I visited the national agency for vocational training, which runs drone-pilot courses at its colleges. It wants a 5-inch freestyle quadcopter that students fly through video goggles. It buys by open tender: the lowest price wins among bids that meet every line. Volume is 3,000 a year.

**Flying**
- Six-cell supply, 22.2 V, with the XT60 plug that fits the colleges' chargers.
- No more than 700 g with its battery.
- An action camera of up to 160 g rides above the nose, in a separate holder. With it aboard, static thrust is at least five times the weight, and gentle flight lasts six minutes.
- The pilot's camera is set by hand, from level to at least 35 degrees up.

**Use**
- Dry weather, 0 to 40 °C, over grass and dust.
- Students crash daily. It should fly again after a 1 m drop onto turf.
- A propeller is changed in the field with one spanner. Settings are loaded by USB-C with the body closed.
- A lost craft is found by sound and by its last position.
- It travels in a tray of 350 x 300 x 80 mm, propellers fitted and standing at any angle, action camera off.

**Must accept the colleges' spares**
- Control boards: M3 on a 30.5 mm square.
- Motors: M3 on a 16 mm bolt circle. Propellers: M5 shaft.
- Pilot's camera: 20 mm wide, with M2 side threads 7 mm apart.
- Video transmitter: 33.5 x 33.5 x 13 mm, M2 on a 25.5 mm square.

**Money and shop**
Works cost should stay under €400. We machine aluminium, route sheet and mould small plastic parts. Two limits: our sheet store holds no carbon-fibre laminate, and our moulds don't fill hard plastics thinner than 1.0 mm.

## Design

**What the thrust and flight time ask**

I plan for 630 g in flight, or 790 g with the action camera, which weighs 7.75 N. Five times that, over four rotors, is 9.7 N each.

Four 129 mm discs cover 0.052 m². Hovering at 7.75 N takes about 60 W in ideal air, or 134 W at 45 % overall efficiency. Video and control add about 12 W. Six minutes at 146 W is 14.6 Wh. With 80 % of the charge usable, that needs 820 mAh, so I take an 1100 mAh pack, which should give about 8 minutes.

**Fitting four discs into the tray**

The rotors stand 224 mm apart on the diagonal. On each side, front and rear axes are 137.2 mm apart, which leaves 8.1 mm between the discs. Seen from above, the rear discs clear the tail by 6.5 mm and its skid by 3.7 mm. Over the swept discs the craft measures 309 x 266 mm.

The 80 mm height decides where the pack goes. Slung underneath, its 33 mm would lift the frame and bring the antenna tips from 72 to about 105 mm. It therefore lies on the top plate, under a strap, and ends at 61.5 mm.

**A low deck over a tall stack of boards**

From the plate it stands on to the top of its nuts, the board stack is 16.9 mm high. Only 14 mm lies between the arms and the top plate, so a stack on a plate above the arms doesn't fit. Raising the deck 5 mm would cure that, but would also lift the heaviest piece further above the rotors. Instead the stack stands on the bottom plate, between the arm roots.

**Arms that come off singly**

A one-piece cross is simple, but one broken arm scraps it all. I use four arms in two shapes, front and rear, each turned over for the other side.

Each arm lies on the bottom plate under a milled 7075 side beam. Its inner tongue meets the opposite arm at a loose key, clamped under a short middle plate. This carries the thrust moment across the body.

The arms are 6 mm thick and 12 mm wide at the neck. At 12 N, with the rear neck 63 mm from the motor, the moment is 0.76 N m. On a section modulus of 71 mm³, with the edges chamfered, that is 10.7 MPa.

**Which sheet**

Carbon laminate isn't in our store. Arms and plates weigh about 90 g in phenolic laminate; aluminium of the same thickness would double that and bring the craft to 720 g. Glass-epoxy is tougher but dearer, and the cost aim settles it on phenolic.

At the neck, phenolic carries steady thrust: 10.7 MPa against about 100 MPa in bending. The stress at the screw holes, in the key joint and in the 2.5 mm bottom plate isn't shown; it and fatigue have to be worked out before release. The sheet's known weakness is stiffness: at 8 GPa, with 50 g at the end of a 74 mm arm, the first bending frequency is about 80 Hz. That may disturb the gyro. I keep thicknesses that suit a stronger laminate too, so the same routing programs would cut one.

**Rotors**

Each propeller sits directly on an outrunner motor, since a gearbox would add mass and something to break. The bought stator, 23 x 6.5 mm and wound for 1800 rpm/V, gives 5.3 mN m/A. That is 0.106 N m at 20 A lasting and 0.185 N m at 35 A in bursts. I estimate 12 N at 27,000 rpm for the burst.

The bell is turned and milled from 7075. A mild-steel ring pressed into it carries fourteen magnets, 0.25 mm clear of the stator. Windows in the bell let cooling air through; dry weather allows an open motor. The hardened 420 stainless shaft runs in two 684 bearings and ends in M5, so one 8 mm spanner changes a propeller.

The propellers are moulded in polycarbonate. Our 1.0 mm limit sets a blade wall of 1.05 mm, tapering only at the very edges. These end at 0.8 mm in front and 0.4 mm behind, below the limit; if a mould trial doesn't fill them, they must be thickened. Thick trailing edges may cost 2 N of thrust. At 10 N a rotor the craft still lifts 5.2 times its weight.

**A nose that holds two cameras**

Two milled 7075 cheeks carry the pilot's camera between silicone dampers. One M2 screw on each side is the pivot; the other runs in a curved slot whose ends stop the tilt at 0 and 40 degrees. Friction holds the angle, so there is no mechanism to maintain.

A milled bridge closes the cage. Two grooved pins and a cross bar take the action camera's holder. At full thrust the craft pulls 61 m/s², so 160 g presses with 9.7 N. Placed 65 mm ahead of the middle, it moves the centre of mass 13 mm forward.

**Soft parts where students hit things**

Arm guards, bumper, shoulders, side panels, tail and skid are moulded in TPU. With 12,000 guards a year a mould pays, and printing would be slow. Metal sleeves carry the screw load through guards and bumper, so the soft material can't creep and loosen the motors. The walls have draft, and the shoulders' internal cores shut off at 3 degrees.

**Power and leads**

The pack plugs into an XT60 in the tail. Its flange is screwed to two posts on the bottom plate, which take the force of plugging. A 12 AWG pair runs forward to the speed controller, beside a 470 µF capacitor. Three 20 AWG leads from each motor lie on the arm under a moulded cover and pass through a groove in the beam.

The speed controller is the lower board and the flight controller floats above it on grommets. A small service board brings USB-C and the boot button to windows in the side panels and carries the buzzer. A crash can pull the plug and silence it, so a finder, a second buzzer with its own cell, is taped under the top plate. It sounds by itself once its 5 V supply ends. After a normal flight the pack comes off, and a button under a hole in the battery pad silences it. Its 4 g are lost in the rounding of the 630 g. A positioning module and the receiver sit in the tail. The receiver sends the position to the pilot's radio throughout the flight, and the last one stays there. The transmitter lies behind the camera, and a heat sink under the bottom plate reaches up to it through a window.

**Putting it together, and getting back in**

The beams go on their pins first, then the arms slide in under them, followed by keys and middle plates. Motors, transmitter and speed controller come next. The tail's leads are soldered while the pads lie open, and then the upper boards go in. Camera cage, shoulders and top plate close the body. The finder's lead is soldered to the flight controller while the top plate stands on edge. The antennas are plugged from above before the bridge goes on. The propellers follow, and the pack goes on last.

A guard comes off with four screws, but these also hold the motor. Changing an arm means opening the body and lifting a middle plate. I accept that for the low deck.

**Check against the brief**

- **Mass:** not shown yet. I estimate 630 g against 700 g, but all pieces and leads have to be added up and a craft weighed. Any excess must come off the frame and milled parts.
- **Tray:** met, 309 x 266 x 72 mm in 350 x 300 x 80 mm.
- **Supply and spares:** met; the XT60, 30.5 mm square, 16 mm circle, M5 shaft, 20 mm camera seat and 25.5 mm square are all kept.
- **Action camera:** its seat is provided; the hold in hard flight is to be tested with the separate holder.
- **Thrust and flight time:** estimated at 5.2 to 6.2 times the weight, in bursts that a heating test of the XT60 pair must first allow, and 8 minutes; both to be tested. If the bare craft balances at its middle, the front pair carries about 60 % with the action camera aboard. Held level, the craft then reaches only 4.3 to 5.2 times its weight. Five times needs 11.6 N from each front rotor; if the test shows less, bought propellers with thinner edges must replace ours, once they have shown that thrust on this motor: my estimate of 12 N clears it by only 3 %.
- **Camera tilt:** met, 0 to 40 degrees where 35 is asked; the holding torque is to be tested.
- **Propeller change and closed-body USB-C:** met, with USB-C plugs of up to 12.35 x 6.5 mm.
- **Finding a lost craft:** the finder sounds even after a crash has pulled the plug, and the last position stays on the pilot's radio. How far the sound and the radio link carry is to be tested.
- **0 to 40 °C, grass and dust:** to be tested. The motors are open to dust. At 4 x 35 A the speed controller loses about 37 W; on 8 J/K that is about 45 K in 10 s. It has no heat sink and needs the air of flight.
- **1 m drop:** to be tested, and the main doubt. Phenolic has about a quarter of carbon laminate's strength and a sixth of its stiffness. I won't release this frame for flight until drop and vibration tests pass. If they fail, stronger sheet must be bought in.
- **Works cost:** not costed, so staying under €400 isn't shown. Bought parts, material, machine hours and moulds have to be priced before we bid. Phenolic sheet, two arm shapes, moulded covers and standard screws serve it.

Other weak spots remain. Bursts of 140 A pass through a 60 A connector, and the motor path has no fuse. Against fire, the flight controller brings the total back to 60 A after a burst, and the speed controller cuts off a stalled or shorted motor. Neither can break a short in the speed controller itself or its supply leads, so a fuse that passes the bursts has to be found and fitted before release. A heating test of the XT60 pair has to give the longest safe burst. Until then the limit is 60 A throughout. Thrust goes roughly with the power to the two-thirds, so that leaves 0.57 of it, or 3 to 3.5 times the weight. That misses the five times asked. If the test doesn't allow the bursts, the buyer must be asked whether a larger plug is acceptable.

At 30,000 rpm, which fast flight would reach, the blade roots would carry an estimated 43 MPa, against a yield of 62 MPa. The speed controller therefore holds the rotors to 27,000 rpm, where 43 x 0.9² gives 35 MPa. This costs top speed, but no standing thrust. A nicked blade could still fly off at a student, so the roots must also be thickened, and that need is missed. The 1.5 mm blend at the root already fills the height of the 7 mm hub. A taller hub, a longer shaft and the thrust that thicker roots leave have to be worked out, and knocked propellers spun beyond 27,000 rpm behind a screen. The model that follows doesn't have the thicker roots yet, and they hold up its first flight. The bearing centres are only 6.5 mm apart, with the propeller's middle 10.5 mm above the upper one, so hard knocks will wear them. A longer base tube that spreads them has to be worked out, and isn't in the model yet.

design.py (build123d, millimetres) builds the pieces and their assembly, and ends with product, the parts list, where each made piece names the folder of its shop programs. Its other words: bodies: what moves as one, the first standing still; joins: how the copies of a body hold; joints: a tree, each at 0 in the pose drawn; holds_by: the pair that keeps a setting, or hand, or load; stops: copies that meet at the end of a range; cables: drawn only; order: each copy with the way it comes from, and how far; show: about six seconds of the product at work; yearly: how many are made in a year; spec: the ratings, loads, sizes and flows of such a product; drives: what moves each axis; tools: tool points with their payload; balances: it walks, flies, swims or balances. Part 1 of 3:

FILE: design.py
"""5-inch 6S freestyle FPV quadcopter. The nose points to -y; +x is the craft's left."""
import functools
import math

from build123d import *


# ---- Levels of the frame
PLATE_Z, PLATE_T = 2.5, 2.5
ARM_Z, ARM_T = PLATE_Z + PLATE_T, 6
ARM_TOP = ARM_Z + ARM_T
BEAM_TOP = ARM_TOP + 5
TOP_Z, TOP_T = 25, 2
DECK = TOP_Z + TOP_T
MIDDLE_T = 2
M2_CLEAR, M2_SINK, M3_CLEAR, PRESS_NUT_HOLE = 2.2, 4.5, 3.2, 4.2
TAP_DRILL = {1.6: 1.25, 2: 1.6, 2.5: 2.05, 3: 2.5}
DRAFT, LEAD_IN, BEVEL_RUN = 1, 0.3, 0.4  # degrees on mouldings; chamfer of seats; how far a chamfer mill's point runs outside its edge
SHUT_OFF = 3  # degrees on walls where a mould's core shuts on its cavity

# ---- Left motors: x, y, heading of the arm, and the middle of the wire cover along it
FRONT, REAR = (87.3, -68.6, -25), (89.7, 68.6, 36)
COVER_AT = {FRONT: -41, REAR: -43}
COVER_L = 42
MOTOR_CIRCLE = 16  # the "16 x 16" motor mount: four M3, 16 between opposite holes
MOTOR_SQUARE = MOTOR_CIRCLE / math.sqrt(2)
ARM_HALF, PAD_HALF, ARM_EDGE = 6, 11.8, 0.5
SHAFT_RELIEF_D, NOSE_HOLE_AT, NOSE_HOLE_R = 7.5, 15.7, 3.3
NOSE = [(21.2, 3.2, 1.5), (17.5, 6.8, 1.5)]
ARM_PAD = [*NOSE, (11.5, 6.8, 1.2), (11.5, PAD_HALF, 3.5), (5, PAD_HALF, 4), (0, 10.6, 8), (-5, PAD_HALF, 4), (-11.5, PAD_HALF, 5), (-23, ARM_HALF, 15)]
FLARE_AT = {FRONT: -53, REAR: -63}
# Each pair of arms meets at a key, with a tongue that is clamped between the bottom plate and a middle plate
KEY_Y, MIDDLE_PLATE, MIDDLE_SCREW_X = {FRONT: -29.8, REAR: 25.1}, (28, 9), 9.5
KEY = [(1.5, -4.5, 0.5), (1.5, -2.5, 1.2), (4.6, 0, 1.1), (1.5, 2.5, 1.2), (1.5, 4.5, 0.5)]
KEY_SEAT = {motor: [(1.6, y + 2.55, 1.1), (4.76, y, 1.2), (1.6, y - 2.55, 1.1)] for motor, y in KEY_Y.items()}  # 0.1 of play
ARM_ROOT = {  # in the frame, from the arm's rear edge round to its front edge
    FRONT: [(29, -34.5, 12), (25.6, -28.5, 3), (25.6, -25.3, 1.5), (1.6, -25.3, 0.8), *KEY_SEAT[FRONT], (1.6, -34.3, 0.8), (17.4, -34.3, 3), (17.4, -48.8, 1.5), (26.5, -49.6, 15)],
    REAR: [(24.5, 29.6, 8), (1.6, 29.6, 0.8), *KEY_SEAT[REAR], (1.6, 18.3, 0.8), (21.7, 18.3, 4), (21.7, 7, 1.5), (27.5, 7, 3), (33.4, 15.5, 20)],
}

# ---- Screws of the frame's left side (x, y)
ROOT_SCREW = {FRONT: (21.5, -44.8), REAR: (26, 12.5)}  # through the arm into the beam
ARM_SCREWS = {motor: [ROOT_SCREW[motor], (MIDDLE_SCREW_X, y)] for motor, y in KEY_Y.items()}
CHEEK_SCREWS = [(13.5, -86.5), (13.5, -78)]
LUG_SCREW, SHORT_POST, LONG_POST = (15.5, -36.3), (21, 33.5), (14, 55.5)
POST_D, SMALL_POST_D, SPACER_EDGE, SPACER_THREAD = 5, 4, 0.2, {2: 5, 3: 7}
# A screw through a guard or the bumper bears on a flanged sleeve, which is pressed into the soft floor and squeezes it
SLEEVE_BARREL, SLEEVE_FLANGE_T, SLEEVE_SQUEEZE = 6, 0.8, 0.2
SCREW_SLEEVE, BUMPER_SLEEVE = (7, 2.9, 3.6), (7.5, 2.4, 6.72)  # flange, length, countersink: for the fillet under a button head, and for an ISO 10642 head

# ---- Service board: USB socket and boot button behind the panels' windows, and the buzzer
SERVICE, SERVICE_Y, SERVICE_Z, SERVICE_SCREW = (34, 14.8), 44.2, 15, (6.2, 48.6)
USB_Y, BUZZER_Y, SERVICE_PLUG_X = 46.3, 42.2, 11

# ---- Plates, left halves from nose to tail
BOTTOM_PLATE = [(14.5, -91.5, 2), (17, -87, 3), (17, -55, 6), (27, -49.8, 3), (33, -37, 3), (25.6, -28, 3), (25.6, 4, 4), (33.6, 15, 3), (25, 29, 3), (25, 36, 3), (17.5, 42, 3), (17.5, 62, 2), (14.3, 66, 3), (14.3, 73.5, 3)]
TOP_EAR = [(16, 66.5, 0.8), (10.4, 60.5, 2), (10.4, 51.8, 1.5)]
TOP_PLATE = [(16.5, -40.5, 2), (19.5, -37.5, 3), (24.3, -30, 3), (24.3, -5.5, 1.5), (21.5, -3.5, 1.2), (21.5, 20.5, 1.2), (24.3, 22.5, 1.5), (24.6, 36, 3), (20.6, 41, 4), *TOP_EAR]
BOTTOM_WINDOWS = [(-78, 7), (-3.5, 9)]  # hexagons: y, corner radius
TOP_WINDOWS = [(-17, 9), (8, 9), (31, 8)]

# ---- Side beam
BEAM_TIP, BEAM_KNEE, BEAM_INNER, BEAM_WAIST, BEAM_OUTER, BEAM_BEVEL = (17.3, -56.8), (27, -44.3), 22.4, 25.2, 29.7, 2
BEAM = [(*BEAM_TIP, 0.4), BEAM_KNEE, (27, -27.5, 1), (BEAM_WAIST, -25.5, 1.6), (BEAM_WAIST, 3, 1.6), (BEAM_OUTER, 3), (BEAM_OUTER, 29), (24, 37.2, 2), (17.6, 37.2, 3), (17.6, 30, 2), (BEAM_INNER, 27, 2), (BEAM_INNER, -41.2, 1.6), (17.3, -42.5, 1)]
BEAM_BEVELS = [((16.2, -58.2), (28.1, -42.9), BEAM_BEVEL), ((BEAM_OUTER, 2.5), (BEAM_OUTER, 31), BEAM_BEVEL)]  # from, to, size
BEAM_FOOT_Y, BEAM_BOSS_D = -50, 6.6
BEAM_PIN, BEAM_PIN_SIZE, BEAM_PIN_HOLE = (18.8, -51.6), (1.9, 2), 2  # under the front foot: it locates the beam in the bottom plate
WIRE_WAY, WIRE_WAY_AT = (7.8, 2.4), {FRONT: 0.6, REAR: -0.6}  # the grooves for the motor leads: width and height, and their offset toward the stack
PEG_D, PEG_L, PEG_GRIP, BARB = 2, 2.5, 0.1, 0.2  # barbs, rings and ribs of soft pieces stand this far into what they grip
SHOULDER_PEGS = [(19, -49.5), (24.7, -28.3)]
PANEL_PEGS, PANEL_PEG_Z = [-23.5, -0.5], 13.5

# ---- Camera cage; side outlines are (y, z)
CAMERA_AT, CAMERA_TILT, TILT_RANGE = (-83.5, 23.5), 20, (0, 40)
CAMERA_HALF, CLAMP_R = 10, 7  # a 20 mm camera seat
CHEEK_PAD_X, CHEEK_IN, CHEEK_TAIL_X, CHEEK_OUT, CHEEK_FOOT_X, CHEEK_LUG_X = 9, 11, 13.5, 15.5, 17, 18.3
CHEEK_SLOPE, LUG_Y = (-78, -71), -39.6
CHEEK_LOW, CHEEK_TOP, CHEEK_PEAK, CHEEK_EDGE = 18.4, 37, 41, 0.8
CHEEK_BACK = 35.6
CHEEK_FOOT = (-90.5, -68.5, 10.8)  # from, to, top
CHEEK_FRONT = [(-87.1, 36.6), (-95.8, 36.2), (-103, 16.5), (-96, CHEEK_FOOT[2])]
KNOB_AT, KNOB_R, KNOB_X = (-84.5, 40), 2.6, 13.3
CHEEK_REAR = [(-72, 13, 1.6), (-69, CHEEK_LOW, 1.6), (-33.2, CHEEK_LOW, 1), (-33.2, TOP_Z), (-42.1, TOP_Z, 1.6), (-42.1, 31, 2), (-47, CHEEK_BACK, 2), (-71, CHEEK_BACK, 1.6), (-71, CHEEK_PEAK), (-76, CHEEK_PEAK)]
CHEEK_BEVELS = [  # from, to, size, and the x of the face
    *((start, end, CHEEK_EDGE, CHEEK_OUT) for start, end in zip([(-88.5, 36.5), *CHEEK_FRONT[1:]], CHEEK_FRONT[1:])),
    ((-78.5, CHEEK_TOP), (-88.5, CHEEK_TOP), CHEEK_EDGE, CHEEK_OUT),
    ((-70, CHEEK_PEAK), (-79, CHEEK_PEAK), CHEEK_PEAK - CHEEK_TOP, CHEEK_OUT),
    ((CHEEK_FOOT[1] + 1, CHEEK_FOOT[2]), (CHEEK_FOOT[0] - 1, CHEEK_FOOT[2]), 1, CHEEK_FOOT_X),
]
DAMPER_WINDOW = [(-94, 33.6, 1.6), (-99.5, 17.5, 1.6), (-95, 13.6, 1.6), (-79.5, 13.6, 1.6), (-74.5, 22, 1.6), (-77, 34.2, 1.6)]
VENT_WINDOW = [(-63.3, 33.2, 1.6), (-70.6, 28.2, 1.6), (-70, 22.4, 1.6), (-64.5, 20, 1.6), (-59.2, 23, 1.6), (-59.6, 29, 1.6)]
CAMERA_ROOM = [(-110, 0), (-67, 0), (-67, 29, 4), (-79, 42), (-79, 50), (-110, 50)]
CHEEK_TAP = (6, 6.9)  # depth of the thread and of its hole
DAMPER_X, DAMPER_RIM, DAMPER_SQUEEZE = 13, 0.9, 0.4
BRIDGE_SCREWS = [(-68.2, 32.8), (-56.5, 32.8)]
BRIDGE_Y, BRIDGE_Z, BRIDGE_WALL, BRIDGE_ROOF = (-70.7, -35.3), (30.5, 39.5), 3.6, 2
BAR_AT, BAR_D, BAR_L, EAR_T, EAR_L = (-37.8, 41.8), 3.6, 12.6, 1.2, 5
EAR_TOP = BAR_AT[1] + 2.2
BRIDGE_BEVELS = [  # from, to, size, and the z of the face
    ((-CHEEK_PAD_X, BRIDGE_Y[0]), (CHEEK_PAD_X, BRIDGE_Y[0]), 2.5, BRIDGE_Z[1]),
    ((CHEEK_PAD_X, BRIDGE_Y[0]), (CHEEK_PAD_X, -47), 1.5, BRIDGE_Z[1]), ((-CHEEK_PAD_X, -47), (-CHEEK_PAD_X, BRIDGE_Y[0]), 1.5, BRIDGE_Z[1]),
    ((-CHEEK_PAD_X, BRIDGE_Y[1] - EAR_L), (CHEEK_PAD_X, BRIDGE_Y[1] - EAR_L), 1, EAR_TOP), ((CHEEK_PAD_X, BRIDGE_Y[1]), (-CHEEK_PAD_X, BRIDGE_Y[1]), 1, EAR_TOP),
]
GRILLE_Y, GRILLE_PITCH, GRILLE_COUNT, GRILLE_SLOT = -64.5, 2, 11, (9, 1)
GRILLE_X, GRILLE_DEPTH = -2.3, 0.6
BRIDGE_SLOT = (3.6, -53, 12, 1.5)  # x, y, length, width
DASH_AT, DASH_PITCH, DASH_COUNT, DASH_L = (6, -66), 2.7, 8, 1.9  # the row of short slots along the left edge
BAR_NOTCH_Y, PAYLOAD_Y = -41.5, -65  # the roof is open under the bar for a tie; an action camera stands ahead of the antennas
BRIDGE_TOP_SCREW = (7.2, -42.4)

# ---- Antennas
ANTENNA_AT, ANTENNA_WAY = Vector(15.8, -49.4, 32.1), Vector(21.4, 25.2, 36).normalized()
ANTENNA_L, ANTENNA_HEAD, STEM_D = 49, (13, 15), 3.4
HOLDER_D, HOLDER_L, HOLDER_T, HOLDER_SCREW = 6.6, 16, 2, (-45.5, 25)
HOLDER_RINGS, LEAD_HOLE = (2.6, 13.4), 2.4  # two rings grip the stem, and the hole passes its U.FL plug
HOLDER_GROOVES, HOLDER_GROOVE_W, HOLDER_GROOVE_Z = (1.9, 1.9), 0.7, (5, 12)  # beside the slot: their offset and their floor, from the axis
HOLDER_FOOT = [(-56, 36.6, 2), (-60.4, 33, 2), (-54.3, 25, 2), (-45.5, 21.3, 2), (-41.8, 26.6, 2)]
COAX_SLOT = [(-51.1, 29.6), (-55.1, 23.9)]

# ---- Mouldings of the body
PANEL_X, PANEL_T, PANEL_TOP, PANEL_END, PANEL_LEAN = 28.7, 1.5, TOP_Z - 0.1, 59.1, 4.3
PANEL_RUN = [(-44, 0, PANEL_LEAN), (19, 0, PANEL_LEAN), (35.5, 1.6, 2.3), (44, 9.5, 0.1), (60, 9.5, 0.1)]  # y, how far the wall is set in, and how far its top leans in
PANEL_SECTION, PANEL_CROWN = [(-1.7, 2.7), (0, 12), (0, 21)], 26  # offset in x, z; the height at which the lean is given
PANEL = [(-42, 15.9), (-25.7, 15.9), (-25.7, 21.1), (-28.6, PANEL_TOP), (49, PANEL_TOP), (52, 22.9), (PANEL_END, 22.9), (PANEL_END, ARM_Z + 0.2), (42, ARM_Z + 0.2), (37.6, 11), (37.6, BEAM_TOP + 0.2), (2.7, BEAM_TOP + 0.2), (2.7, 8), (1, 6), (-27.5, 6), (-30, ARM_TOP + 0.2), (-33.5, ARM_TOP + 0.2), (-35, 13.6), (-42, 13.6)]
LIGHT_SLOT, PANEL_WINDOW = (-11, 9.3, 20, 1.6), (47.7, 17.25, 15.6, 8.9)  # y, z, length, height; the window passes a USB-C plug of 12.35 x 6.5
EYE_BORE, EYE_WALL, EYE_ROOT_X, EYE_TOP = POST_D + 0.1, 1.05, 17.8, 11.5  # the panel's closed eye round the long standoff
SHOULDER = [(17.4, -53.4), (27.1, -41), (PANEL_X, -33), (PANEL_X, -25.9), (17.4, -25.9)]
SHOULDER_SLOPE = 52.7
SCOOP, DUCT = (18.8, 23, 18.2, 5), (25.6, -30, 21.4)  # from x, to x, floor, set-back of its mouth; the duct's side, end and roof
SCOOP_SIDE = [(22.9, -3.6), (24.6, -1.6)]  # corners of its outer side: x, and the set-back from the mouth
BUMPER = [(3.5, -99.5, 1), (7.5, -96.5, 1), (11, -98.5, 1), (16.5, -98, 1.5), (18.8, -93, 2), (18.8, -77, 3), (16.8, -73, 3), (16.8, -69.3, 1.5), (9, -69.3, 1.5), (8, -84, 2)]
BUMPER_TOP, BUMPER_BROW = 8.3, 6.3
GUARD_RIM = [(23.3, 4, 1.5), (18.3, 9, 1.5)]
GUARD = [*GUARD_RIM, (13.6, 9.3, 1), (11.6, 12, 3), (5, 12, 4), (-1, 10.4, 8), (-10.4, 10.4, 4.6)]
TAIL_FRONT, TAIL_END, TAIL_BELT, TAIL_DECK, TAIL_FLOOR, TAIL_WALL = 59.3, 95.5, 20, DECK, 10, 1.9
TAIL = [(18.6, TAIL_FRONT, 0.8), (18.6, 70, 3), (14.8, 91, 2), (10.5, TAIL_END, 2)]
TAIL_CROWN = [(17.6, TAIL_FRONT + 0.2, 0.8), (16.2, 69.7, 3), (11.9, 90.1, 2), (8.6, 93.6, 2)]
TAIL_KNEE, TAIL_SLOPE, TAIL_ROOF = 74.5, 11, 23.5
TAIL_CHIN = [(66, ARM_Z), (69.8, TAIL_FLOOR), (87, TAIL_FLOOR), (TAIL_END + 1, 13), (TAIL_END + 1, ARM_Z)]  # what is cut from its underside (y, z)
TAIL_RAIL, TAIL_RAIL_X = [(76.5, 23), (77.5, 28.6, 1), (90.4, 24.6, 1), (90.8, 22.5)], (9, 12)
YOKE, YOKE_Z = [(17.5, 52, 1), (17.5, 61, 0.5)], 18.5  # it sits on the long standoffs, and holds the balance plug between them
YOKE_BORE = (POST_D / 2 + 0.2, POST_D / 2)  # radii, below and above
SOCKET_Y, XT60, XT60_PITCH, PLUG_H = 70, (16, 8), 7.2, 8  # XT60 plug: 16 x 8, contacts 7.2 apart
SOCKET_FLANGE, SOCKET_POST = (29, 9, DECK - TOP_Z), (11, SOCKET_Y)  # the flange lies in the tail's deck, screwed to two posts on the bottom plate
GPS_Y, GPS, GPS_RIM, GPS_GRIP = 84.5, (15, 4.5), 2.4, 0.35
SKID_SCREW, SKID_T = (10.6, 80), 1.6
SKID_SECTION = [(13.2, TAIL_FLOOR), (22.3, 1.9)]
SKID_WINDOW = [(14.8, 74.6, 0.8), (19.8, 77.2, 0.8), (19.8, 82.5, 0.8), (14.8, 81.5, 0.8)]
SKID = [(18.7, 72.6, 1), (21.8, 75.5, 1), (21.8, 87, 1), (14, 87, 1), (10, 94, 1)]
RECEIVER, RECEIVER_Y = (11, 16, 3), 83.5
POCKET_PLAY, RIB_D = 0.15, 1.2

# ---- Pack and strap
PAD_T, PACK, PACK_Y = 1.5, (36, 70, 33), 6
PACK_Z, PACK_EDGE = DECK + PAD_T, 1.2
FINDER, FINDER_Y, FINDER_BUTTON_Y = (20, 13, 5), -10, -12  # under the top plate; its button is pressed through the plate's window and a hole in the pad
BALANCE_PLUG, BALANCE_Y, BALANCE_Z = (18.2, 4.1, 7.75), 55.6, 20.75  # JST XHP-7, parked in the tail
STRAP_Y, STRAP_W, STRAP_T, STRAP_EDGE = 8.5, 22, 1.2, 21.6
LOOP_X, LOOP_Z, LOOP_WIRE = 24, (43, 48.6), 1.8

# ---- Boards and video transmitter
STACK_Y, STACK_SQUARE, GROMMET_HOLE = -3.5, 30.5, 4  # the 30.5 mm stack pattern
BOARD_T, ESC, FC, FC_NOTCH = 1.6, (41, 41), (39, 39), (10.5, 3)  # the notch in the rear edge passes the battery leads: half width, depth
GROMMET = (5.6, 1.3, 2.8)  # diameter, short flange, long flange, as the nuts squeeze them
GROMMET_Z = ARM_Z + 1.5
ESC_Z = GROMMET_Z + GROMMET[1]
FC_Z = ESC_Z + BOARD_T + 2 * GROMMET[2]
MOTOR_PAD_X, MOTOR_PAD_PITCH, BATTERY_PAD = 18.7, 3.8, (7.3, 17.6)
MOTOR_LEAD_HOLE, BATTERY_LEAD_HOLE = 1.7, 3.3
HARNESS_X, VIDEO_PLUG_X, TAIL_PLUG_X, LIGHT_PAD = -5.5, 6, 7, (18.3, -9)
ESC_MOUTH_Y, MOUTH_INSET = -15.75, 0.8  # the speed controller's socket stands back for its plug; the others open at their board's edge
LIGHT_BOARD, LIGHT_Y, LIGHT_Z, LIGHT_BOARD_PADS = (18, 8, 0.8), -12, 11, [(5, 2.6), (7.3, 2.6)]
VTX_Y, VTX, VTX_SQUARE = -51.5, (33.5, 13), 25.5  # M2 on a 25.5 mm square
COAX_SOCKET, COAX_SOCKET_SIZE = (5.5, -13), (2, 1.25)  # U.FL, on its top
SINK, SINK_PEDESTAL, SINK_SLOTS = (32, 2.1), (17.6, 21.6), (5, 3.3, 2, 19, 2.3)  # slots: count, pitch, width, length, depth
THERMAL_PAD = (17, 21, 1.2)  # squeezed from 1.5
SINK_STEP = PLATE_T - THERMAL_PAD[2]
CAPACITOR, CAPACITOR_Y = (10, 16), 19.5

# ---- Motor, heights above the arm
BELL_D, BELL_Z, BELL_WEB, BELL_RIM, BELL_TOP, BELL_BOSS_D, BELL_BORE = 29.2, 4.3, 13.6, 15, 17, 11, 5.2
RING_D, RING_ID, RING_TOP, RING_PRESS = 27.6, 25.2, 11.3, 0.05  # 1.2 of steel carries the magnets' flux at 1.7 T
MAGNET_ID, MAGNET_H, MAGNET_TOP, MAGNET_ARC, POLES = 23.5, 7, 12, 21, 14
MAGNET_POCKET = [(10.5, 2.35, 1.05), (13.6, 2.35, 1.05)]  # the teeth between these pockets space the magnets, with 0.05 of play a side
STATOR_D, STATOR_H, STATOR_Z, TEETH = 23, 6.5, 5.2, 12
BASE_T, BASE_D, BASE_HUB_D, BASE_FOOT_D, TUBE_D, TUBE_STEP_D, TUBE_BORE = 3.3, 25, 16, 6, 11, 12.6, 7.6
BEARING, BEARING_Z = (4, 9, 4), (1.5, 8)  # 684: bore, outside, width
BEARING_SEAT_D = BEARING[1] - 0.012  # N7
SHAFT_Z, SHAFT_TOP, SHAFT_FLANGE_D, SHAFT_BORE, SHAFT_THREAD_Z, SHAFT_TAP = BEARING_Z[0], 31.5, 7, 2.05, 22, 6
PRESS, SLIP = 0.03, 0.01  # the shaft is knurled and pressed into the bell, and slides in its bearings
O_RING_CORD, O_RING_GAP = 1, 0.75  # a 4 x 1 O-ring under the shaft's flange takes up the end play and preloads both bearings
WINDOWS, WINDOW_AT, WINDOW_R = 5, 9.5, 2.8
Y_WINDOW = [(6.1, 1.2, 1.05), (8.1, 1.25, 2), (12.3, 4.4, 1.05), (13.1, 1.2, 5)]
# ---- Propeller, 5.1 x 4.1 inch on an M5 shaft; rows: radius, chord, blade angle, thickness, sweep
HUB_D, HUB_H, HUB_BORE, BLADES = 12, 7, 5.1, 3
BLADE = [(3.6, 7.5, 27, 3, 0), (12, 9.8, 31, 2.1, 0.3), (21, 12.6, 26, 1.55, 0.6), (31, 14.6, 22.4, 1.45, 0.6), (41, 14.8, 20.4, 1.35, 0.2), (50, 13, 18.3, 1.25, -0.7), (57.5, 9.6, 16.2, 1.15, -1.8), (62, 6.2, 15, 1.1, -2.9), (64.3, 3, 14.5, 1.1, -3.8)]
ROOT_BLEND = 1.5  # radius all round each blade, where it leaves the hub
BLADE_WALL = 1.05  # the thinnest wall that fills in PC; the tip and the rear of the chord keep it
AEROFOIL, CAMBER = (0, 2.2, 0, 0.2), 0.045  # Bezier ordinates of the thickness over that wall, from the nose back: it is greatest at a third of the chord
LEADING_EDGE, TRAILING_EDGE = (0.6, 0.8), (0.8, 0.4)  # how far each runs out from that wall, and how thick it ends

LOW, HIGH = (Align.CENTER, Align.CENTER, Align.MIN), (Align.CENTER, Align.CENTER, Align.MAX)
CUT = Mode.SUBTRACT


# ================================================================ sketches and places
def level(z):
    return Plane.XY.offset(z)


def side(x):
    return Plane.YZ.offset(x)


def across(y):
    return Plane.XZ.offset(-y)


def both(half):
    """An outline that is symmetric about x = 0, from its +x half."""
    return [*half, *((-p[0], *p[1:]) for p in reversed(half))]


def both_y(half):
    """An outline that is symmetric about y = 0, from its +y half."""
    return [*half, *((p[0], -p[1], *p[2:]) for p in reversed(half))]


def pairs(*points):
    return [(s * x, y) for x, y in points for s in (1, -1)]


def square(size, y=0):
    return pairs((size / 2, y - size / 2), (size / 2, y + size / 2))


def rectangle(x0, x1, y0, y1, r=0):
    return [(x0, y0, r), (x1, y0, r), (x1, y1, r), (x0, y1, r)]


def centred(size, r=0, y=0):
    return rectangle(-size[0] / 2, size[0] / 2, y - size[1] / 2, y + size[1] / 2, r)


def hexagon(x, y, radius, r, turn=0):
    return [(x + radius * math.cos(math.radians(a + turn)), y + radius * math.sin(math.radians(a + turn)), r) for a in range(0, 360, 60)]


def anticlockwise(points):
    area = sum(p[0] * q[1] - q[0] * p[1] for p, q in zip(points, points[1:] + points[:1]))
    return points if area > 0 else points[::-1]


def corners(points):
    """Each corner with the unit ways to the corner before and after it, and its radius."""
    points = anticlockwise(list(points))
    spots = [Vector(*p[:2]) for p in points]
    for k, (point, spot) in enumerate(zip(points, spots)):
        yield spot, (spots[k - 1] - spot).normalized(), (spots[(k + 1) % len(spots)] - spot).normalized(), point[2] if len(point) > 2 else 0


def inset(points, by):
    """The same outline, moved inward."""
    moved = []
    for spot, back, on, r in corners(points):
        first, second = Vector(back.Y, -back.X), Vector(-on.Y, on.X)
        spot += (first + second) * (by / (1 + first.dot(second)))
        moved.append((spot.X, spot.Y, r and max(r - math.copysign(by, by * on.cross(back).Z), 0.3)))
    return moved


def rounded(points):
    """For each (x, y) corner its point or, if a third number rounds it, the start, middle and end of its arc."""
    turns = []
    for spot, back, on, r in corners(points):
        half = math.radians(back.get_angle(on)) / 2
        reach = r / math.tan(half)
        turns.append((spot + back * reach, spot + (back + on).normalized() * (r / math.sin(half) - r), spot + on * reach) if r else (spot,))
    return turns


def outline(points, plane=Plane.XY):
    """A sketch through such corners."""
    turns = rounded(points)
    with BuildSketch(plane) as sketch:
        with BuildLine():
            for turn, following in zip(turns, turns[1:] + turns[:1]):
                if len(turn) == 3:
                    ThreePointArc(*turn)
                Line(turn[-1], following[0])
        make_face()
    return sketch.sketch


def drafted(points, start, end, plane=level, angle=DRAFT):
    """The two sketches of a wall that narrows from start to end."""
    return [outline(inset(points, 0), plane(start)), outline(inset(points, abs(end - start) * math.tan(math.radians(angle))), plane(end))]


def circles(points, d, plane=Plane.XY):
    with BuildSketch(plane) as sketch:
        with Locations(*points):
            Circle(d / 2)
    return sketch.sketch


def turned(points):
    """A half section (radius, z), to be revolved about z."""
    return outline(points, Plane.XZ)


def motor_place(motor, hand=1):
    """On top of the arm, x along it; hand is 1 on the left, -1 on the right."""
    x, y, heading = motor
    return Pos(hand * x, y, ARM_TOP) * Rot(0, 0, heading if hand > 0 else 180 - heading)


def on_arm(motor, points):
    """Points of the frame, as the left arm's own coordinates."""
    back = motor_place(motor).inverse()
    return [(*tuple((back * Pos(*p[:2])).position)[:2], *p[2:]) for p in points]


def clamp_screw_at(tilt):
    return CAMERA_AT[0] - CLAMP_R * math.sin(math.radians(tilt)), CAMERA_AT[1] - CLAMP_R * math.cos(math.radians(tilt))


def other_hand(piece, about=Plane.YZ):
    with BuildPart() as part:
        add(piece)
        mirror(about=about, mode=Mode.REPLACE)
    return part.part


# ================================================================ laminate: arms and plates
FRAME_SCREWS = pairs(*CHEEK_SCREWS, *ARM_SCREWS[FRONT], *ARM_SCREWS[REAR], SHORT_POST, LONG_POST)
SMALL_SCREWS = square(VTX_SQUARE, VTX_Y) + pairs(SERVICE_SCREW, SOCKET_POST)


def arm(motor):
    """About the motor's axis and the middle of the sheet; it is turned over for the right side."""
    pad = [*ARM_PAD, (FLARE_AT[motor], ARM_HALF, 25)]
    shape = [*pad, *on_arm(motor, ARM_ROOT[motor]), *((x, -y, r) for x, y, r in reversed(pad))]
    with BuildPart() as part:
        extrude(outline(shape), ARM_T / 2, both=True)
        chamfer(part.faces().filter_by(Plane.XY).edges(), ARM_EDGE)
        extrude(circles(square(MOTOR_SQUARE) + on_arm(motor, ARM_SCREWS[motor]), M3_CLEAR), ARM_T, both=True, mode=CUT)
        extrude(circles([(0, 0)], SHAFT_RELIEF_D), ARM_T, both=True, mode=CUT)
        extrude(outline(hexagon(NOSE_HOLE_AT, 0, NOSE_HOLE_R, 1.2, 30)), ARM_T, both=True, mode=CUT)
    return part.part


def make_front_arm():
    return arm(FRONT)


def make_rear_arm():
    return arm(REAR)


def make_arm_key():
    with BuildPart() as part:
        extrude(outline(both(KEY)), ARM_T)
    return part.part


def make_bottom_plate():
    wide, long = (size / 2 + 0.2 for size in SINK_PEDESTAL)
    with BuildPart() as part:
        extrude(outline(both(BOTTOM_PLATE)), PLATE_T)
        extrude(circles(FRAME_SCREWS, M3_CLEAR), PLATE_T, mode=CUT)
        extrude(circles(square(STACK_SQUARE, STACK_Y), PRESS_NUT_HOLE), PLATE_T, mode=CUT)
        extrude(circles(SMALL_SCREWS, M2_CLEAR), PLATE_T, mode=CUT)
        extrude(circles(pairs(BEAM_PIN), BEAM_PIN_HOLE), PLATE_T, mode=CUT)
        extrude(outline(rectangle(-wide, wide, VTX_Y - long, VTX_Y + long, 2.2)), PLATE_T, mode=CUT)
        for y, radius in BOTTOM_WINDOWS:
            extrude(outline(hexagon(0, y, radius, 1.5, 30)), PLATE_T, mode=CUT)
    return part.part


def make_middle_plate():
    with BuildPart() as part:
        extrude(outline(centred(MIDDLE_PLATE, 3)), MIDDLE_T)
        extrude(circles(pairs((MIDDLE_SCREW_X, 0)), PRESS_NUT_HOLE), MIDDLE_T, mode=CUT)
    return part.part


def make_top_plate():
    with BuildPart() as part:
        extrude(outline(both(TOP_PLATE)), TOP_T)
        extrude(circles(pairs(LUG_SCREW, SHORT_POST, LONG_POST), M3_CLEAR), TOP_T, mode=CUT)
        for y, radius in TOP_WINDOWS:
            extrude(outline(hexagon(0, y, radius, 1.5, 30)), TOP_T, mode=CUT)
    return part.part


PAD = rectangle(-16, 16, -32, 32, 4)


def make_battery_pad():
    with BuildPart() as part:
        extrude(outline(PAD), PAD_T)
        extrude(circles([(0, FINDER_BUTTON_Y - PACK_Y)], 8), PAD_T, mode=CUT)  # for the finder's button
    return part.part


# ================================================================ machined metal; beams, cheeks and bridge stand about the frame's datum
def bevel(start, end, size, plane):
    """What a 90 degree cutter takes off the edge from start to end, which lies in the plane with the metal to its left."""
    start, end = Vector(*start[:2]), Vector(*end[:2])
    way = (end - start).normalized()
    with BuildSketch(plane.offset(0.1 - size - BEVEL_RUN)) as tip:
        with Locations((start + end) / 2 + Vector(way.Y, -way.X) * BEVEL_RUN):
            SlotCenterToCenter((end - start).length, 0.2, rotation=math.degrees(math.atan2(way.Y, way.X)))
    with BuildPart() as part:
        extrude(tip.sketch, size + BEVEL_RUN + 0.2, taper=-45)
    return part.part


@functools.cache
def make_left_beam():
    with BuildPart() as part:
        extrude(outline(BEAM, level(ARM_Z)), BEAM_TOP - ARM_Z)
        # it bridges the arm roots on a foot at each end
        extrude(outline(rectangle(10, 35, BEAM_FOOT_Y, 45), level(ARM_Z)), ARM_T, mode=CUT)
        extrude(circles([SHORT_POST], BEAM_BOSS_D, level(ARM_Z)), ARM_T)
        extrude(circles([BEAM_PIN], BEAM_PIN_SIZE[0], level(ARM_Z)), -BEAM_PIN_SIZE[1])
        chamfer(part.faces().sort_by(Axis.Z)[0].edges(), LEAD_IN)
        for motor, middle in WIRE_WAY_AT.items():
            extrude(outline(rectangle(-100, -55, middle - WIRE_WAY[0] / 2, middle + WIRE_WAY[0] / 2), Plane(motor_place(motor))), WIRE_WAY[1], mode=CUT)
        for edge in BEAM_BEVELS:
            add(bevel(*edge, level(BEAM_TOP)), mode=CUT)
        extrude(circles(ROOT_SCREW.values(), 3, level(BEAM_TOP)), -BEAM_TOP, mode=CUT)  # M3
        extrude(circles([SHORT_POST], M3_CLEAR, level(BEAM_TOP)), -BEAM_TOP, mode=CUT)
        extrude(circles(SHOULDER_PEGS, PEG_D, level(BEAM_TOP)), -PEG_L - 0.5, mode=CUT)
        extrude(circles([(y, PANEL_PEG_Z) for y in PANEL_PEGS], PEG_D, side(BEAM_INNER)), 10, mode=CUT)
    return part.part


def make_right_beam():
    return other_hand(make_left_beam())


@functools.cache
def make_left_cheek():
    foot_from, foot_to, foot_top = CHEEK_FOOT
    knob_y, knob_z = KNOB_AT
    knob = [(knob_y + KNOB_R, CHEEK_TOP, 1.6), (knob_y + KNOB_R, knob_z + KNOB_R, KNOB_R - 0.1), (knob_y - KNOB_R, knob_z + KNOB_R, KNOB_R - 0.1)]
    shape = [(*CHEEK_FRONT[0], 1.6), *CHEEK_FRONT[1:], (foot_from, foot_top, 1.6), (foot_from, ARM_Z), (foot_to, ARM_Z), (foot_to, foot_top), *CHEEK_REAR, (-79, CHEEK_TOP, 1.6), *knob]
    with BuildPart() as part:
        extrude(outline(shape, side(CHEEK_PAD_X)), CHEEK_LUG_X - CHEEK_PAD_X)
        # inner face: room for the camera
        extrude(outline(CAMERA_ROOM, side(CHEEK_PAD_X)), CHEEK_IN - CHEEK_PAD_X, mode=CUT)
        # outer face: the foot and the lug for the top plate stand proud, and the tail is set in
        extrude(outline([(CHEEK_OUT, -110), (CHEEK_OUT, CHEEK_SLOPE[0]), (CHEEK_TAIL_X, CHEEK_SLOPE[1]), (CHEEK_TAIL_X, LUG_Y), (25, LUG_Y), (25, -110)], level(foot_top)), 40, mode=CUT)
        extrude(outline([(CHEEK_OUT, -110), (CHEEK_OUT, foot_from), (CHEEK_FOOT_X, foot_from), (CHEEK_FOOT_X, -60), (25, -60), (25, -110)]), foot_top, mode=CUT)
        extrude(outline(rectangle(-90, -79, CHEEK_TOP, 50), side(KNOB_X)), 5, mode=CUT)
        for *edge, x in CHEEK_BEVELS:
            add(bevel(*edge, side(x)), mode=CUT)
        for window in (DAMPER_WINDOW, VENT_WINDOW):
            extrude(outline(window, side(0)), 20, mode=CUT)
        with BuildSketch(side(0)):
            SlotCenterPoint(Vector(*COAX_SLOT[0]) / 2 + Vector(*COAX_SLOT[1]) / 2, COAX_SLOT[0], 3.2)
        extrude(amount=20, mode=CUT)
        extrude(circles([*BRIDGE_SCREWS, KNOB_AT], M2_CLEAR, side(0)), 20, mode=CUT)
        extrude(circles([HOLDER_SCREW], 2, side(0)), 20, mode=CUT)  # M2
        extrude(circles(CHEEK_SCREWS, 3, level(ARM_Z)), CHEEK_TAP[0], mode=CUT)  # M3
        extrude(circles(CHEEK_SCREWS, TAP_DRILL[3], level(ARM_Z)), CHEEK_TAP[1], mode=CUT)
        extrude(circles([LUG_SCREW], 3, level(TOP_Z)), CHEEK_LOW - TOP_Z, mode=CUT)  # M3
    return part.part


def make_right_cheek():
    return other_hand(make_left_cheek())


DASHES = [(DASH_AT[0], DASH_AT[1] + k * DASH_PITCH) for k in range(DASH_COUNT)]


def make_bridge():
    (front, rear), (low, top), half = BRIDGE_Y, BRIDGE_Z, CHEEK_PAD_X
    with BuildPart() as part:
        extrude(outline(rectangle(-half, half, front, rear), level(low)), top - low)
        for x in (-BAR_L / 2 - EAR_T, BAR_L / 2):
            extrude(outline(rectangle(x, x + EAR_T, rear - EAR_L, rear), level(top)), EAR_TOP - top)
        for *edge, z in BRIDGE_BEVELS:
            add(bevel(*edge, level(z)), mode=CUT)
        extrude(outline(rectangle(BRIDGE_WALL - half, half - BRIDGE_WALL, front, rear), level(low)), top - low - BRIDGE_ROOF, mode=CUT)
        with BuildSketch(level(top)):
            with Locations(*[(GRILLE_X, GRILLE_Y + k * GRILLE_PITCH) for k in range(GRILLE_COUNT)]):
                SlotOverall(*GRILLE_SLOT)
            with Locations(*DASHES):
                SlotOverall(DASH_L, GRILLE_SLOT[1], rotation=90)
        extrude(amount=-GRILLE_DEPTH, mode=CUT)
        extrude(outline(rectangle(BRIDGE_WALL - half, half - BRIDGE_WALL, BAR_NOTCH_Y, rear + 10, 3), level(top)), -BRIDGE_ROOF, mode=CUT)
        with BuildSketch(level(top)):
            with Locations(BRIDGE_SLOT[:2]):
                SlotOverall(*BRIDGE_SLOT[2:], rotation=90)
        extrude(amount=-BRIDGE_ROOF, mode=CUT)
        extrude(circles(BRIDGE_SCREWS, 2, side(0)), half, both=True, mode=CUT)  # M2
        extrude(circles([BAR_AT], M2_CLEAR, side(0)), half, both=True, mode=CUT)
        extrude(circles(pairs(BRIDGE_TOP_SCREW), 1.6, level(low)), top - low, mode=CUT)  # M1.6, for an accessory
    return part.part


def make_heat_sink():
    (size, thick), (wide, long), (count, pitch, width, length, depth) = SINK, SINK_PEDESTAL, SINK_SLOTS
    with BuildPart() as part:
        extrude(outline(rectangle(-size / 2, size / 2, -size / 2, size / 2, 3.2)), -thick)
        extrude(outline(rectangle(-wide / 2, wide / 2, -long / 2, long / 2, 2)), SINK_STEP)
        with BuildSketch(level(-thick)):
            with GridLocations(pitch, 0, count, 1):
                SlotOverall(length, width, rotation=90)
        extrude(amount=depth, mode=CUT)
        with Locations(Plane(origin=(0, 0, -thick), z_dir=(0, 0, -1))):
            with Locations(*square(VTX_SQUARE)):
                CounterSinkHole(M2_CLEAR / 2, M2_SINK / 2, counter_sink_angle=90)
    return part.part


def spacer(d, length, thread):
    """Tapped from both ends; a short one right through."""
    with BuildPart() as part:
        Cylinder(d / 2, length, align=LOW)
        chamfer(part.edges().filter_by(GeomType.CIRCLE), SPACER_EDGE)
        Cylinder(TAP_DRILL[thread] / 2, length, align=LOW, mode=CUT)
        for z, align in ((0, LOW), (length, HIGH)):
            with Locations((0, 0, z)):
                Cylinder(thread / 2, SPACER_THREAD[thread], align=align, mode=CUT)
    return part.part


def make_short_standoff():
    return spacer(POST_D, TOP_Z - BEAM_TOP, 3)


def make_long_standoff():
    return spacer(POST_D, TOP_Z - ARM_Z, 3)


def make_board_spacer():
    return spacer(SMALL_POST_D, SERVICE_Z - ARM_Z, 2)


def make_socket_post():
    return spacer(SMALL_POST_D, TOP_Z - ARM_Z, 2)


def sleeve(flange, length, sink):
    """z = 0 bears on the laminate."""
    with BuildPart() as part:
        Cylinder(SLEEVE_BARREL / 2, length, align=LOW)
        with Locations((0, 0, length)):
            Cylinder(flange / 2, SLEEVE_FLANGE_T, align=HIGH)
            CounterSinkHole(M3_CLEAR / 2, sink / 2, counter_sink_angle=90)
    return part.part


def make_screw_sleeve():
    return sleeve(*SCREW_SLEEVE)


def make_bumper_sleeve():
    return sleeve(*BUMPER_SLEEVE)


def make_cross_bar():
    return spacer(BAR_D, BAR_L, 2)


PIN_D, PIN_L, PIN_GROOVE = 4.4, 4, (3.6, 1.5, 2.5)  # groove: diameter, from, to


def make_mount_pin():
    d, start, end = PIN_GROOVE
    with BuildPart() as part:
        add(spacer(PIN_D, PIN_L, 2))
        revolve(turned(rectangle(d / 2, PIN_D, start, end)), Axis.Z, mode=CUT)
    return part.part


# ================================================================ motor
# Half sections (radius, z), each run from the end that it is turned from
SEAT_R, BEARING_TOP = BEARING_SEAT_D / 2, BEARING_Z[1] + BEARING[2]
BASE_OUTSIDE = [(TUBE_D / 2 - LEAD_IN, BEARING_TOP), (TUBE_D / 2, BEARING_TOP - LEAD_IN), (TUBE_D / 2, STATOR_Z), (TUBE_STEP_D / 2, STATOR_Z), (TUBE_STEP_D / 2, BASE_T)]
UPPER_SEAT = [(SEAT_R + LEAD_IN, BEARING_TOP), (SEAT_R, BEARING_TOP - LEAD_IN), (SEAT_R, BEARING_Z[1]), (TUBE_BORE / 2, BEARING_Z[1])]
LOWER_SEAT = [(SEAT_R + LEAD_IN, 0), (SEAT_R, LEAD_IN), (SEAT_R, BEARING_Z[0] + BEARING[2]), (TUBE_BORE / 2, BEARING_Z[0] + BEARING[2])]


def make_motor_base():
    with BuildPart() as part:
        with BuildSketch():
            Circle(BASE_HUB_D / 2)
            for angle in (45, 135):
                SlotOverall(BASE_D, BASE_FOOT_D, rotation=angle)
        extrude(amount=BASE_T)
        fillet([e for e in part.edges().filter_by(Axis.Z) if abs(math.hypot(e.center().X, e.center().Y) - BASE_HUB_D / 2) < 0.01 and min(abs(e.center().X), abs(e.center().Y)) > 1], 2.2)
        revolve(turned([(0, BEARING_TOP), *BASE_OUTSIDE, (0, BASE_T)]), Axis.Z)
        revolve(turned([(0, BEARING_TOP), *UPPER_SEAT, *reversed(LOWER_SEAT), (0, 0)]), Axis.Z, mode=CUT)
        extrude(circles(square(MOTOR_SQUARE), 3), BASE_T, mode=CUT)  # M3
    return part.part


BELL_STEP_D, BELL_CONE, WINDOW_Z = 24, (8, 16.2), BELL_WEB - 0.2  # the ring's and magnets' stop; where the top starts to rise, and how high
BELL_CUP = [(RING_D / 2 + LEAD_IN, BELL_Z), (RING_D / 2, BELL_Z + LEAD_IN), (RING_D / 2, RING_TOP), (BELL_STEP_D / 2, RING_TOP), (BELL_STEP_D / 2, BELL_WEB)]
BELL_CROWN = [(BELL_BOSS_D / 2, BELL_TOP), (BELL_BOSS_D / 2, BELL_CONE[1]), (BELL_CONE[0], BELL_RIM), (BELL_D / 2 - 0.5, BELL_RIM), (BELL_D / 2, BELL_RIM - 0.5)]


def make_bell():
    hub = [(BELL_BORE / 2, BELL_TOP), (BELL_BORE / 2, BELL_WEB + LEAD_IN), (BELL_BORE / 2 + LEAD_IN, BELL_WEB)]
    with BuildPart() as part:
        revolve(turned([*BELL_CUP, *reversed(hub), *BELL_CROWN, (BELL_D / 2, BELL_Z)]), Axis.Z)
        for k in range(POLES):
            extrude(outline(both_y(MAGNET_POCKET), level(RING_TOP).rotated((0, 0, 360 * k / POLES))), MAGNET_TOP - RING_TOP, mode=CUT)
        for k in range(WINDOWS):
            extrude(outline(hexagon(WINDOW_AT, 0, WINDOW_R, 1.05), level(WINDOW_Z).rotated((0, 0, 360 * k / WINDOWS))), BELL_TOP, mode=CUT)
            extrude(outline(both_y(Y_WINDOW), level(WINDOW_Z).rotated((0, 0, 360 * (k + 0.5) / WINDOWS))), BELL_TOP, mode=CUT)
    return part.part


GLUE_GAP = 0.08
RING_R = (RING_D + RING_PRESS) / 2
RING_OUTSIDE = [(RING_R - LEAD_IN, RING_TOP), (RING_R, RING_TOP - LEAD_IN), (RING_R, BELL_Z)]


def make_flux_ring():
    with BuildPart() as part:
        revolve(turned([*RING_OUTSIDE, (RING_ID / 2, BELL_Z), (RING_ID / 2, RING_TOP)]), Axis.Z)
    return part.part


JOURNAL_R, HUB_SEAT_R, COLLAR_Z = (BEARING[0] - SLIP) / 2, (BELL_BORE + PRESS) / 2, BEARING_TOP + O_RING_GAP
SHAFT_JOURNAL = [(JOURNAL_R - 0.2, SHAFT_Z), (JOURNAL_R, SHAFT_Z + 0.3), (JOURNAL_R, COLLAR_Z), (SHAFT_FLANGE_D / 2, COLLAR_Z)]
SHAFT_STUD = [(2, SHAFT_TOP), (2.5, SHAFT_TOP - 0.5), (2.5, BELL_TOP - 0.1), (HUB_SEAT_R, BELL_TOP - 0.5), (HUB_SEAT_R, BELL_WEB), (SHAFT_FLANGE_D / 2, BELL_WEB)]  # M5 x 0.8 for the propeller nut


def make_shaft():
    with BuildPart() as part:
        revolve(turned([(0, SHAFT_Z), *SHAFT_JOURNAL, *reversed(SHAFT_STUD), (0, SHAFT_TOP)]), Axis.Z)
        extrude(circles([(0, 0)], SHAFT_BORE), SHAFT_TOP, mode=CUT)
        extrude(circles([(0, 0)], 2.5, level(SHAFT_Z)), SHAFT_TAP, mode=CUT)  # M2.5 for the retaining screw
    return part.part


def make_magnet():
    with BuildPart() as part:
        revolve(turned(rectangle(MAGNET_ID / 2, (RING_ID - GLUE_GAP) / 2, MAGNET_TOP - MAGNET_H, MAGNET_TOP)), Axis.Z, MAGNET_ARC)
    return part.part


YOKE_D, TOOTH_W, SHOE_T, SLOT_MOUTH, COIL_END = 13.6, 2, 0.8, 1.3, 1.4


def make_stator():
    with BuildPart() as part:
        with BuildSketch(level(STATOR_Z)):
            Circle(STATOR_D / 2)
            Circle(STATOR_D / 2 - SHOE_T, mode=CUT)
            with PolarLocations(STATOR_D / 2, TEETH, 180 / TEETH):
                Rectangle(3, SLOT_MOUTH, mode=CUT)
            with PolarLocations((STATOR_D + YOKE_D) / 4 - 0.4, TEETH):
                Rectangle((STATOR_D - YOKE_D) / 2, TOOTH_W)
            Circle(YOKE_D / 2)
            Circle((TUBE_D + GLUE_GAP) / 2, mode=CUT)
        extrude(amount=STATOR_H)
    return part.part


def make_winding():
    """Twelve coils, linked under the stator."""
    low, high, inner, outer = STATOR_Z - COIL_END, STATOR_Z + STATOR_H + COIL_END, YOKE_D / 2 + 0.2, STATOR_D / 2 - SHOE_T - 0.35
    with BuildPart() as coil:
        loft([outline(rectangle(-1.7, 1.7, low + 0.4, high - 0.4, 1.2), side(inner)), outline(rectangle(-2.45, 2.45, low, high, 1.7), side(outer))], ruled=True)
        extrude(outline(rectangle(-TOOTH_W / 2, TOOTH_W / 2, STATOR_Z, STATOR_Z + STATOR_H), side(0)), STATOR_D, mode=CUT)
    with BuildPart() as part:
        revolve(turned(rectangle(inner + 0.6, inner + 2, low - 0.1, low + 0.9)), Axis.Z)
        with PolarLocations(0, TEETH):
            add(coil.part)
    return part.part


def ring(bore, outside, height, edge=0):
    with BuildPart() as part:
        revolve(turned(rectangle(bore / 2, outside / 2, 0, height, edge)), Axis.Z)
    return part.part


# ================================================================ mouldings
def blade_line(row, rise, reach=1.0):
    """The four Bezier points of a line across the blade, from its leading edge: rise is 1 on its back, -1 on its face, 0 between them."""
    radius, chord, angle, thick, sweep = row
    half, slope = reach * chord * math.cos(math.radians(angle)) / 2, math.tan(math.radians(angle))
    upright = rise / 2 / math.cos(math.radians(angle))
    arch = (1 - reach ** 2, 1 + reach ** 2 / 3, 1 + reach ** 2 / 3, 1 - reach ** 2)
    thickness = [BLADE_WALL + share * (thick - BLADE_WALL) for share in AEROFOIL]
    return [Vector(radius, sweep + s * half, HUB_H / 2 + s * half * slope + CAMBER * chord * bow + upright * t) for s, bow, t in zip((1, 1 / 3, -1 / 3, -1), arch, thickness)]


def blade_edge(first, second, length, thick):
    """The Bezier points of the taper that joins the ends of two such lines without a kink."""
    one, other = ((line[-1] - line[-2]).normalized() * length for line in (first, second))
    tip, half = (first[-1] + second[-1]) / 2 + (one + other) * 2 / 3, (first[-1] - second[-1]).normalized() * thick / 2
    return first[-1], first[-1] + one / 2, tip + half, tip - half, second[-1] + other / 2, second[-1]

def blade_section(row):
    back, face = blade_line(row, 1), blade_line(row, -1)
    rim = (back, blade_edge(back, face, *TRAILING_EDGE), face[::-1], blade_edge(face[::-1], back[::-1], *LEADING_EDGE))
    return Face(Wire([Edge.make_bezier(*points) for points in rim]))


def barrel(radius, draft):
    """The hub's half section, drafted both ways from its middle."""
    end = radius + HUB_H / 2 * math.tan(math.radians(draft))
    return turned([(0, 0), (end, 0), (radius, HUB_H / 2), (end, HUB_H), (0, HUB_H)])


@functools.cache
def make_ccw_propeller():
    sections = [blade_section(row) for row in BLADE]
    with BuildPart() as blade:
        loft(sections)
    with BuildPart() as part:
        revolve(barrel(HUB_D / 2, -DRAFT), Axis.Z)
        with PolarLocations(0, BLADES):
            add(blade.part)
        fillet(part.faces().filter_by(GeomType.CONE).edges().filter_by(GeomType.BSPLINE), ROOT_BLEND)
        revolve(barrel(HUB_BORE / 2, DRAFT), Axis.Z, mode=CUT)
    return part.part


def make_cw_propeller():
    return other_hand(make_ccw_propeller(), Plane.XZ)


def sleeve_seat(flange, length, _):
    """The room for a sleeve in a soft floor whose face is z = 0, with a lead-in from below."""
    r, floor = SLEEVE_BARREL / 2 - 0.1, SLEEVE_FLANGE_T - length - SLEEVE_SQUEEZE
    with BuildPart() as part:
        revolve(turned([(0, 0), (r, 0), (r, floor + LEAD_IN), (r + LEAD_IN, floor), (flange / 2 + 0.05, floor), (flange / 2 + 0.12, -ARM_Z), (0, -ARM_Z)]), Axis.Z)
    return part.part


def make_arm_guard():
    """About the motor's axis; z = 0 lies against the arm's underside."""
    rim = [*GUARD_RIM, (11.7, 9.42, 0.4)]
    with BuildPart() as part:
        loft(drafted(both_y(GUARD), 0, -ARM_Z), ruled=True)
        loft(drafted(both_y(rim), 0, ARM_T), ruled=True)
        loft(drafted(both_y([*NOSE, (5, NOSE[1][1], 0)]), 0, ARM_T, angle=-DRAFT), ruled=True, mode=CUT)
        extrude(outline([(14.5, -ARM_Z), (24, -1), (24, -ARM_Z)], across(0)), 13, both=True, mode=CUT)
        with Locations(*square(MOTOR_SQUARE)):
            add(sleeve_seat(*SCREW_SLEEVE), mode=CUT)
        Cone(3.2, 3.1, ARM_Z, align=HIGH, mode=CUT)
    return part.part


COVER_OUTSIDE, COVER_INSIDE = [(4.5, 0), (4.4, 1.7), (2.9, 3.3)], [(3.3, 0), (3.2, 1.3), (2.4, 2.1)]


def make_wire_cover():
    with BuildPart() as part:
        extrude(outline(both(COVER_OUTSIDE), side(0)), COVER_L / 2, both=True)
        extrude(outline(both(COVER_INSIDE), side(0)), COVER_L / 2, both=True, mode=CUT)
        for hand in (1, -1):
            extrude(outline([(hand * COVER_L / 2, 0), (hand * COVER_L / 2, 5), (hand * (COVER_L / 2 - 0.15), 5)], across(0)), 6, both=True, mode=CUT)
    return part.part


def make_bumper():
    shape, nose = both(BUMPER), rectangle(-CHEEK_FOOT_X, CHEEK_FOOT_X, BOTTOM_PLATE[0][1], -60, 1)
    front = both([*BUMPER[:5], (BUMPER[5][0], -82)])
    with BuildPart() as part:
        loft(drafted(shape, PLATE_Z, 0, angle=3), ruled=True)
        loft([*drafted(front, PLATE_Z, BUMPER_BROW, angle=4), outline(inset(front, 1.2), level(BUMPER_TOP))], ruled=True)
        loft(drafted(inset(nose, -0.1), PLATE_Z, BUMPER_TOP, angle=-DRAFT), ruled=True, mode=CUT)
        extrude(outline([(-92.5, BUMPER_TOP), (-84.5, PLATE_Z), (-75, PLATE_Z), (-75, BUMPER_TOP)], side(0)), 20, both=True, mode=CUT)
        extrude(outline([(-100.5, 2.2), (-96.5, 0), (-100.5, 0)], side(0)), 20, both=True, mode=CUT)
        extrude(outline(both([(6, BUMPER_TOP - 1.8), (9, BUMPER_TOP)]), across(-90)), 12, mode=CUT)
        with Locations(*above(PLATE_Z, pairs(*CHEEK_SCREWS))):
            add(sleeve_seat(*BUMPER_SLEEVE), mode=CUT)
    return part.part


def peg():
    """A barbed peg that points down from z = 0."""
    r, shank = PEG_D / 2, (PEG_D + PEG_GRIP) / 2
    with BuildPart() as part:
        revolve(turned([(0, 0), (shank, 0), (shank, 1.1 - PEG_L), (r + BARB, 0.9 - PEG_L), (r - BARB, -PEG_L), (0, -PEG_L)]), Axis.Z)
    return part.part


SHOULDER_FRONT = Plane((*SHOULDER[0], BEAM_TOP), x_dir=Vector(*SHOULDER[1]) - Vector(*SHOULDER[0]), z_dir=(0, 0, 1))
LUG_ROOM = rectangle(16, CHEEK_LUG_X + 0.6, -40.3, -32.5)


def scoop_mouth(x, more=0.0):
    """The point at x on the line, parallel to the shoulder's front edge, where the scoop meets the duct."""
    start, way = SHOULDER_FRONT.from_local_coords((0, SCOOP[3] + more)), SHOULDER_FRONT.x_dir
    return x, start.Y + (x - start.X) * way.Y / way.X


def shoulder_duct():
    """The room inside the shoulder: it is open to the scoop and toward the transmitter."""
    wall, end, roof = DUCT
    return drafted([scoop_mouth(16, -0.2), scoop_mouth(wall, -0.2), (wall, end), (16, end)], BEAM_TOP, roof, angle=SHUT_OFF)


def lug_room():
    """The notch for the cheek's lug; its core passes up into the mould's cavity."""
    return drafted(LUG_ROOM, BEAM_TOP, PANEL_CROWN, angle=SHUT_OFF)


@functools.cache
def make_left_shoulder():
    x0, x1, floor, _ = SCOOP
    knee, top = PANEL_SECTION[-1][1], PANEL_CROWN
    with BuildPart() as part:
        loft(drafted(SHOULDER, BEAM_TOP, TOP_Z), ruled=True)
        split(bisect_by=Plane(Location(SHOULDER_FRONT) * Rot(SHOULDER_SLOPE, 0, 0)), keep=Keep.BOTTOM)
        extrude(outline([(PANEL_X, knee), (PANEL_X - PANEL_LEAN, top), (PANEL_X, top)], across(-20)), 40, mode=CUT)
        extrude(outline([(-25.8, knee), (-29.6, top), (-25.8, top)], side(0)), 40, mode=CUT)
        loft(drafted([(x0, -55), (SCOOP_SIDE[0][0], -55), *(scoop_mouth(*corner) for corner in SCOOP_SIDE), scoop_mouth(x1), scoop_mouth(x0)], floor, top, angle=-2), ruled=True, mode=CUT)
        loft(shoulder_duct(), ruled=True, mode=CUT)
        loft(lug_room(), ruled=True, mode=CUT)
        with Locations(*above(BEAM_TOP, SHOULDER_PEGS)):
            add(peg())
    return part.part


def make_right_shoulder():
    return other_hand(make_left_shoulder())


def panel_face(shift, run=PANEL_RUN, beyond=0):
    """Sections of all that lies inboard of the side panel's outer face, moved by shift, and carried on above and below by beyond."""
    sketches = []
    for y, step, lean in run:
        face = [(PANEL_X - step + dx + shift, z) for dx, z in (*PANEL_SECTION, (-lean, PANEL_CROWN))]
        if beyond:
            face = [(face[0][0], face[0][1] - beyond), *face, (face[-1][0], face[-1][1] + beyond)]
        sketches.append(outline([(0, face[0][1]), *face, (0, face[-1][1])], across(y)))
    return sketches


@functools.cache
def make_left_side_panel():
    with BuildPart() as part:
        loft(panel_face(0), ruled=True)
        loft(panel_face(-PANEL_T), ruled=True, mode=CUT)
        extrude(outline(PANEL, side(0)), 40, mode=Mode.INTERSECT)
        with BuildSketch(side(0)):
            with Locations(LIGHT_SLOT[:2]):
                SlotOverall(*LIGHT_SLOT[2:])
            with Locations(PANEL_WINDOW[:2]):
                RectangleRounded(*PANEL_WINDOW[2:], 0.8)
        extrude(amount=40, mode=CUT)
        pegs = [(y, PANEL_PEG_Z) for y in PANEL_PEGS]
        extrude(circles(pegs, 3, side(BEAM_WAIST)), PANEL_X - PANEL_T - BEAM_WAIST + 0.2)
        with Locations(side(BEAM_WAIST)):
            with Locations(*pegs):
                add(peg())
        (x, y), r = LONG_POST, EYE_BORE / 2 + EYE_WALL
        loft(drafted(rectangle(y - r, PANEL_END, ARM_Z + 0.2, EYE_TOP), EYE_ROOT_X, x - r, side), ruled=True)
        for hand in (1, -1):
            extrude(outline([(x - r, y + hand * 1.6), (x - r, y + hand * r), (x - 1.6, y + hand * r)]), EYE_TOP, mode=CUT)
        extrude(circles([LONG_POST], EYE_BORE), EYE_TOP + 1, mode=CUT)
    return part.part


def make_right_side_panel():
    return other_hand(make_left_side_panel())


TAIL_TOP = Plane(origin=(0, TAIL_KNEE, TAIL_DECK), x_dir=(1, 0, 0), z_dir=(0, math.sin(math.radians(TAIL_SLOPE)), math.cos(math.radians(TAIL_SLOPE))))
GPS_SEAT = TAIL_TOP.offset(-GPS[1])
SOCKET = [(-XT60[0] / 2, -XT60[1] / 2), (XT60[0] / 2 - 2.3, -XT60[1] / 2), (XT60[0] / 2, -1.7), (XT60[0] / 2, 1.7), (XT60[0] / 2 - 2.3, XT60[1] / 2), (-XT60[0] / 2, XT60[1] / 2)]


def rib_spots(wide, long, y, grip=BARB):
    """Two on each wall of the pocket round a module."""
    out = RIB_D / 2 - grip
    return [(u, y + v) for u, v in pairs(*both_y([(wide / 2 + out, long / 4), (wide / 4, long / 2 + out)]))]
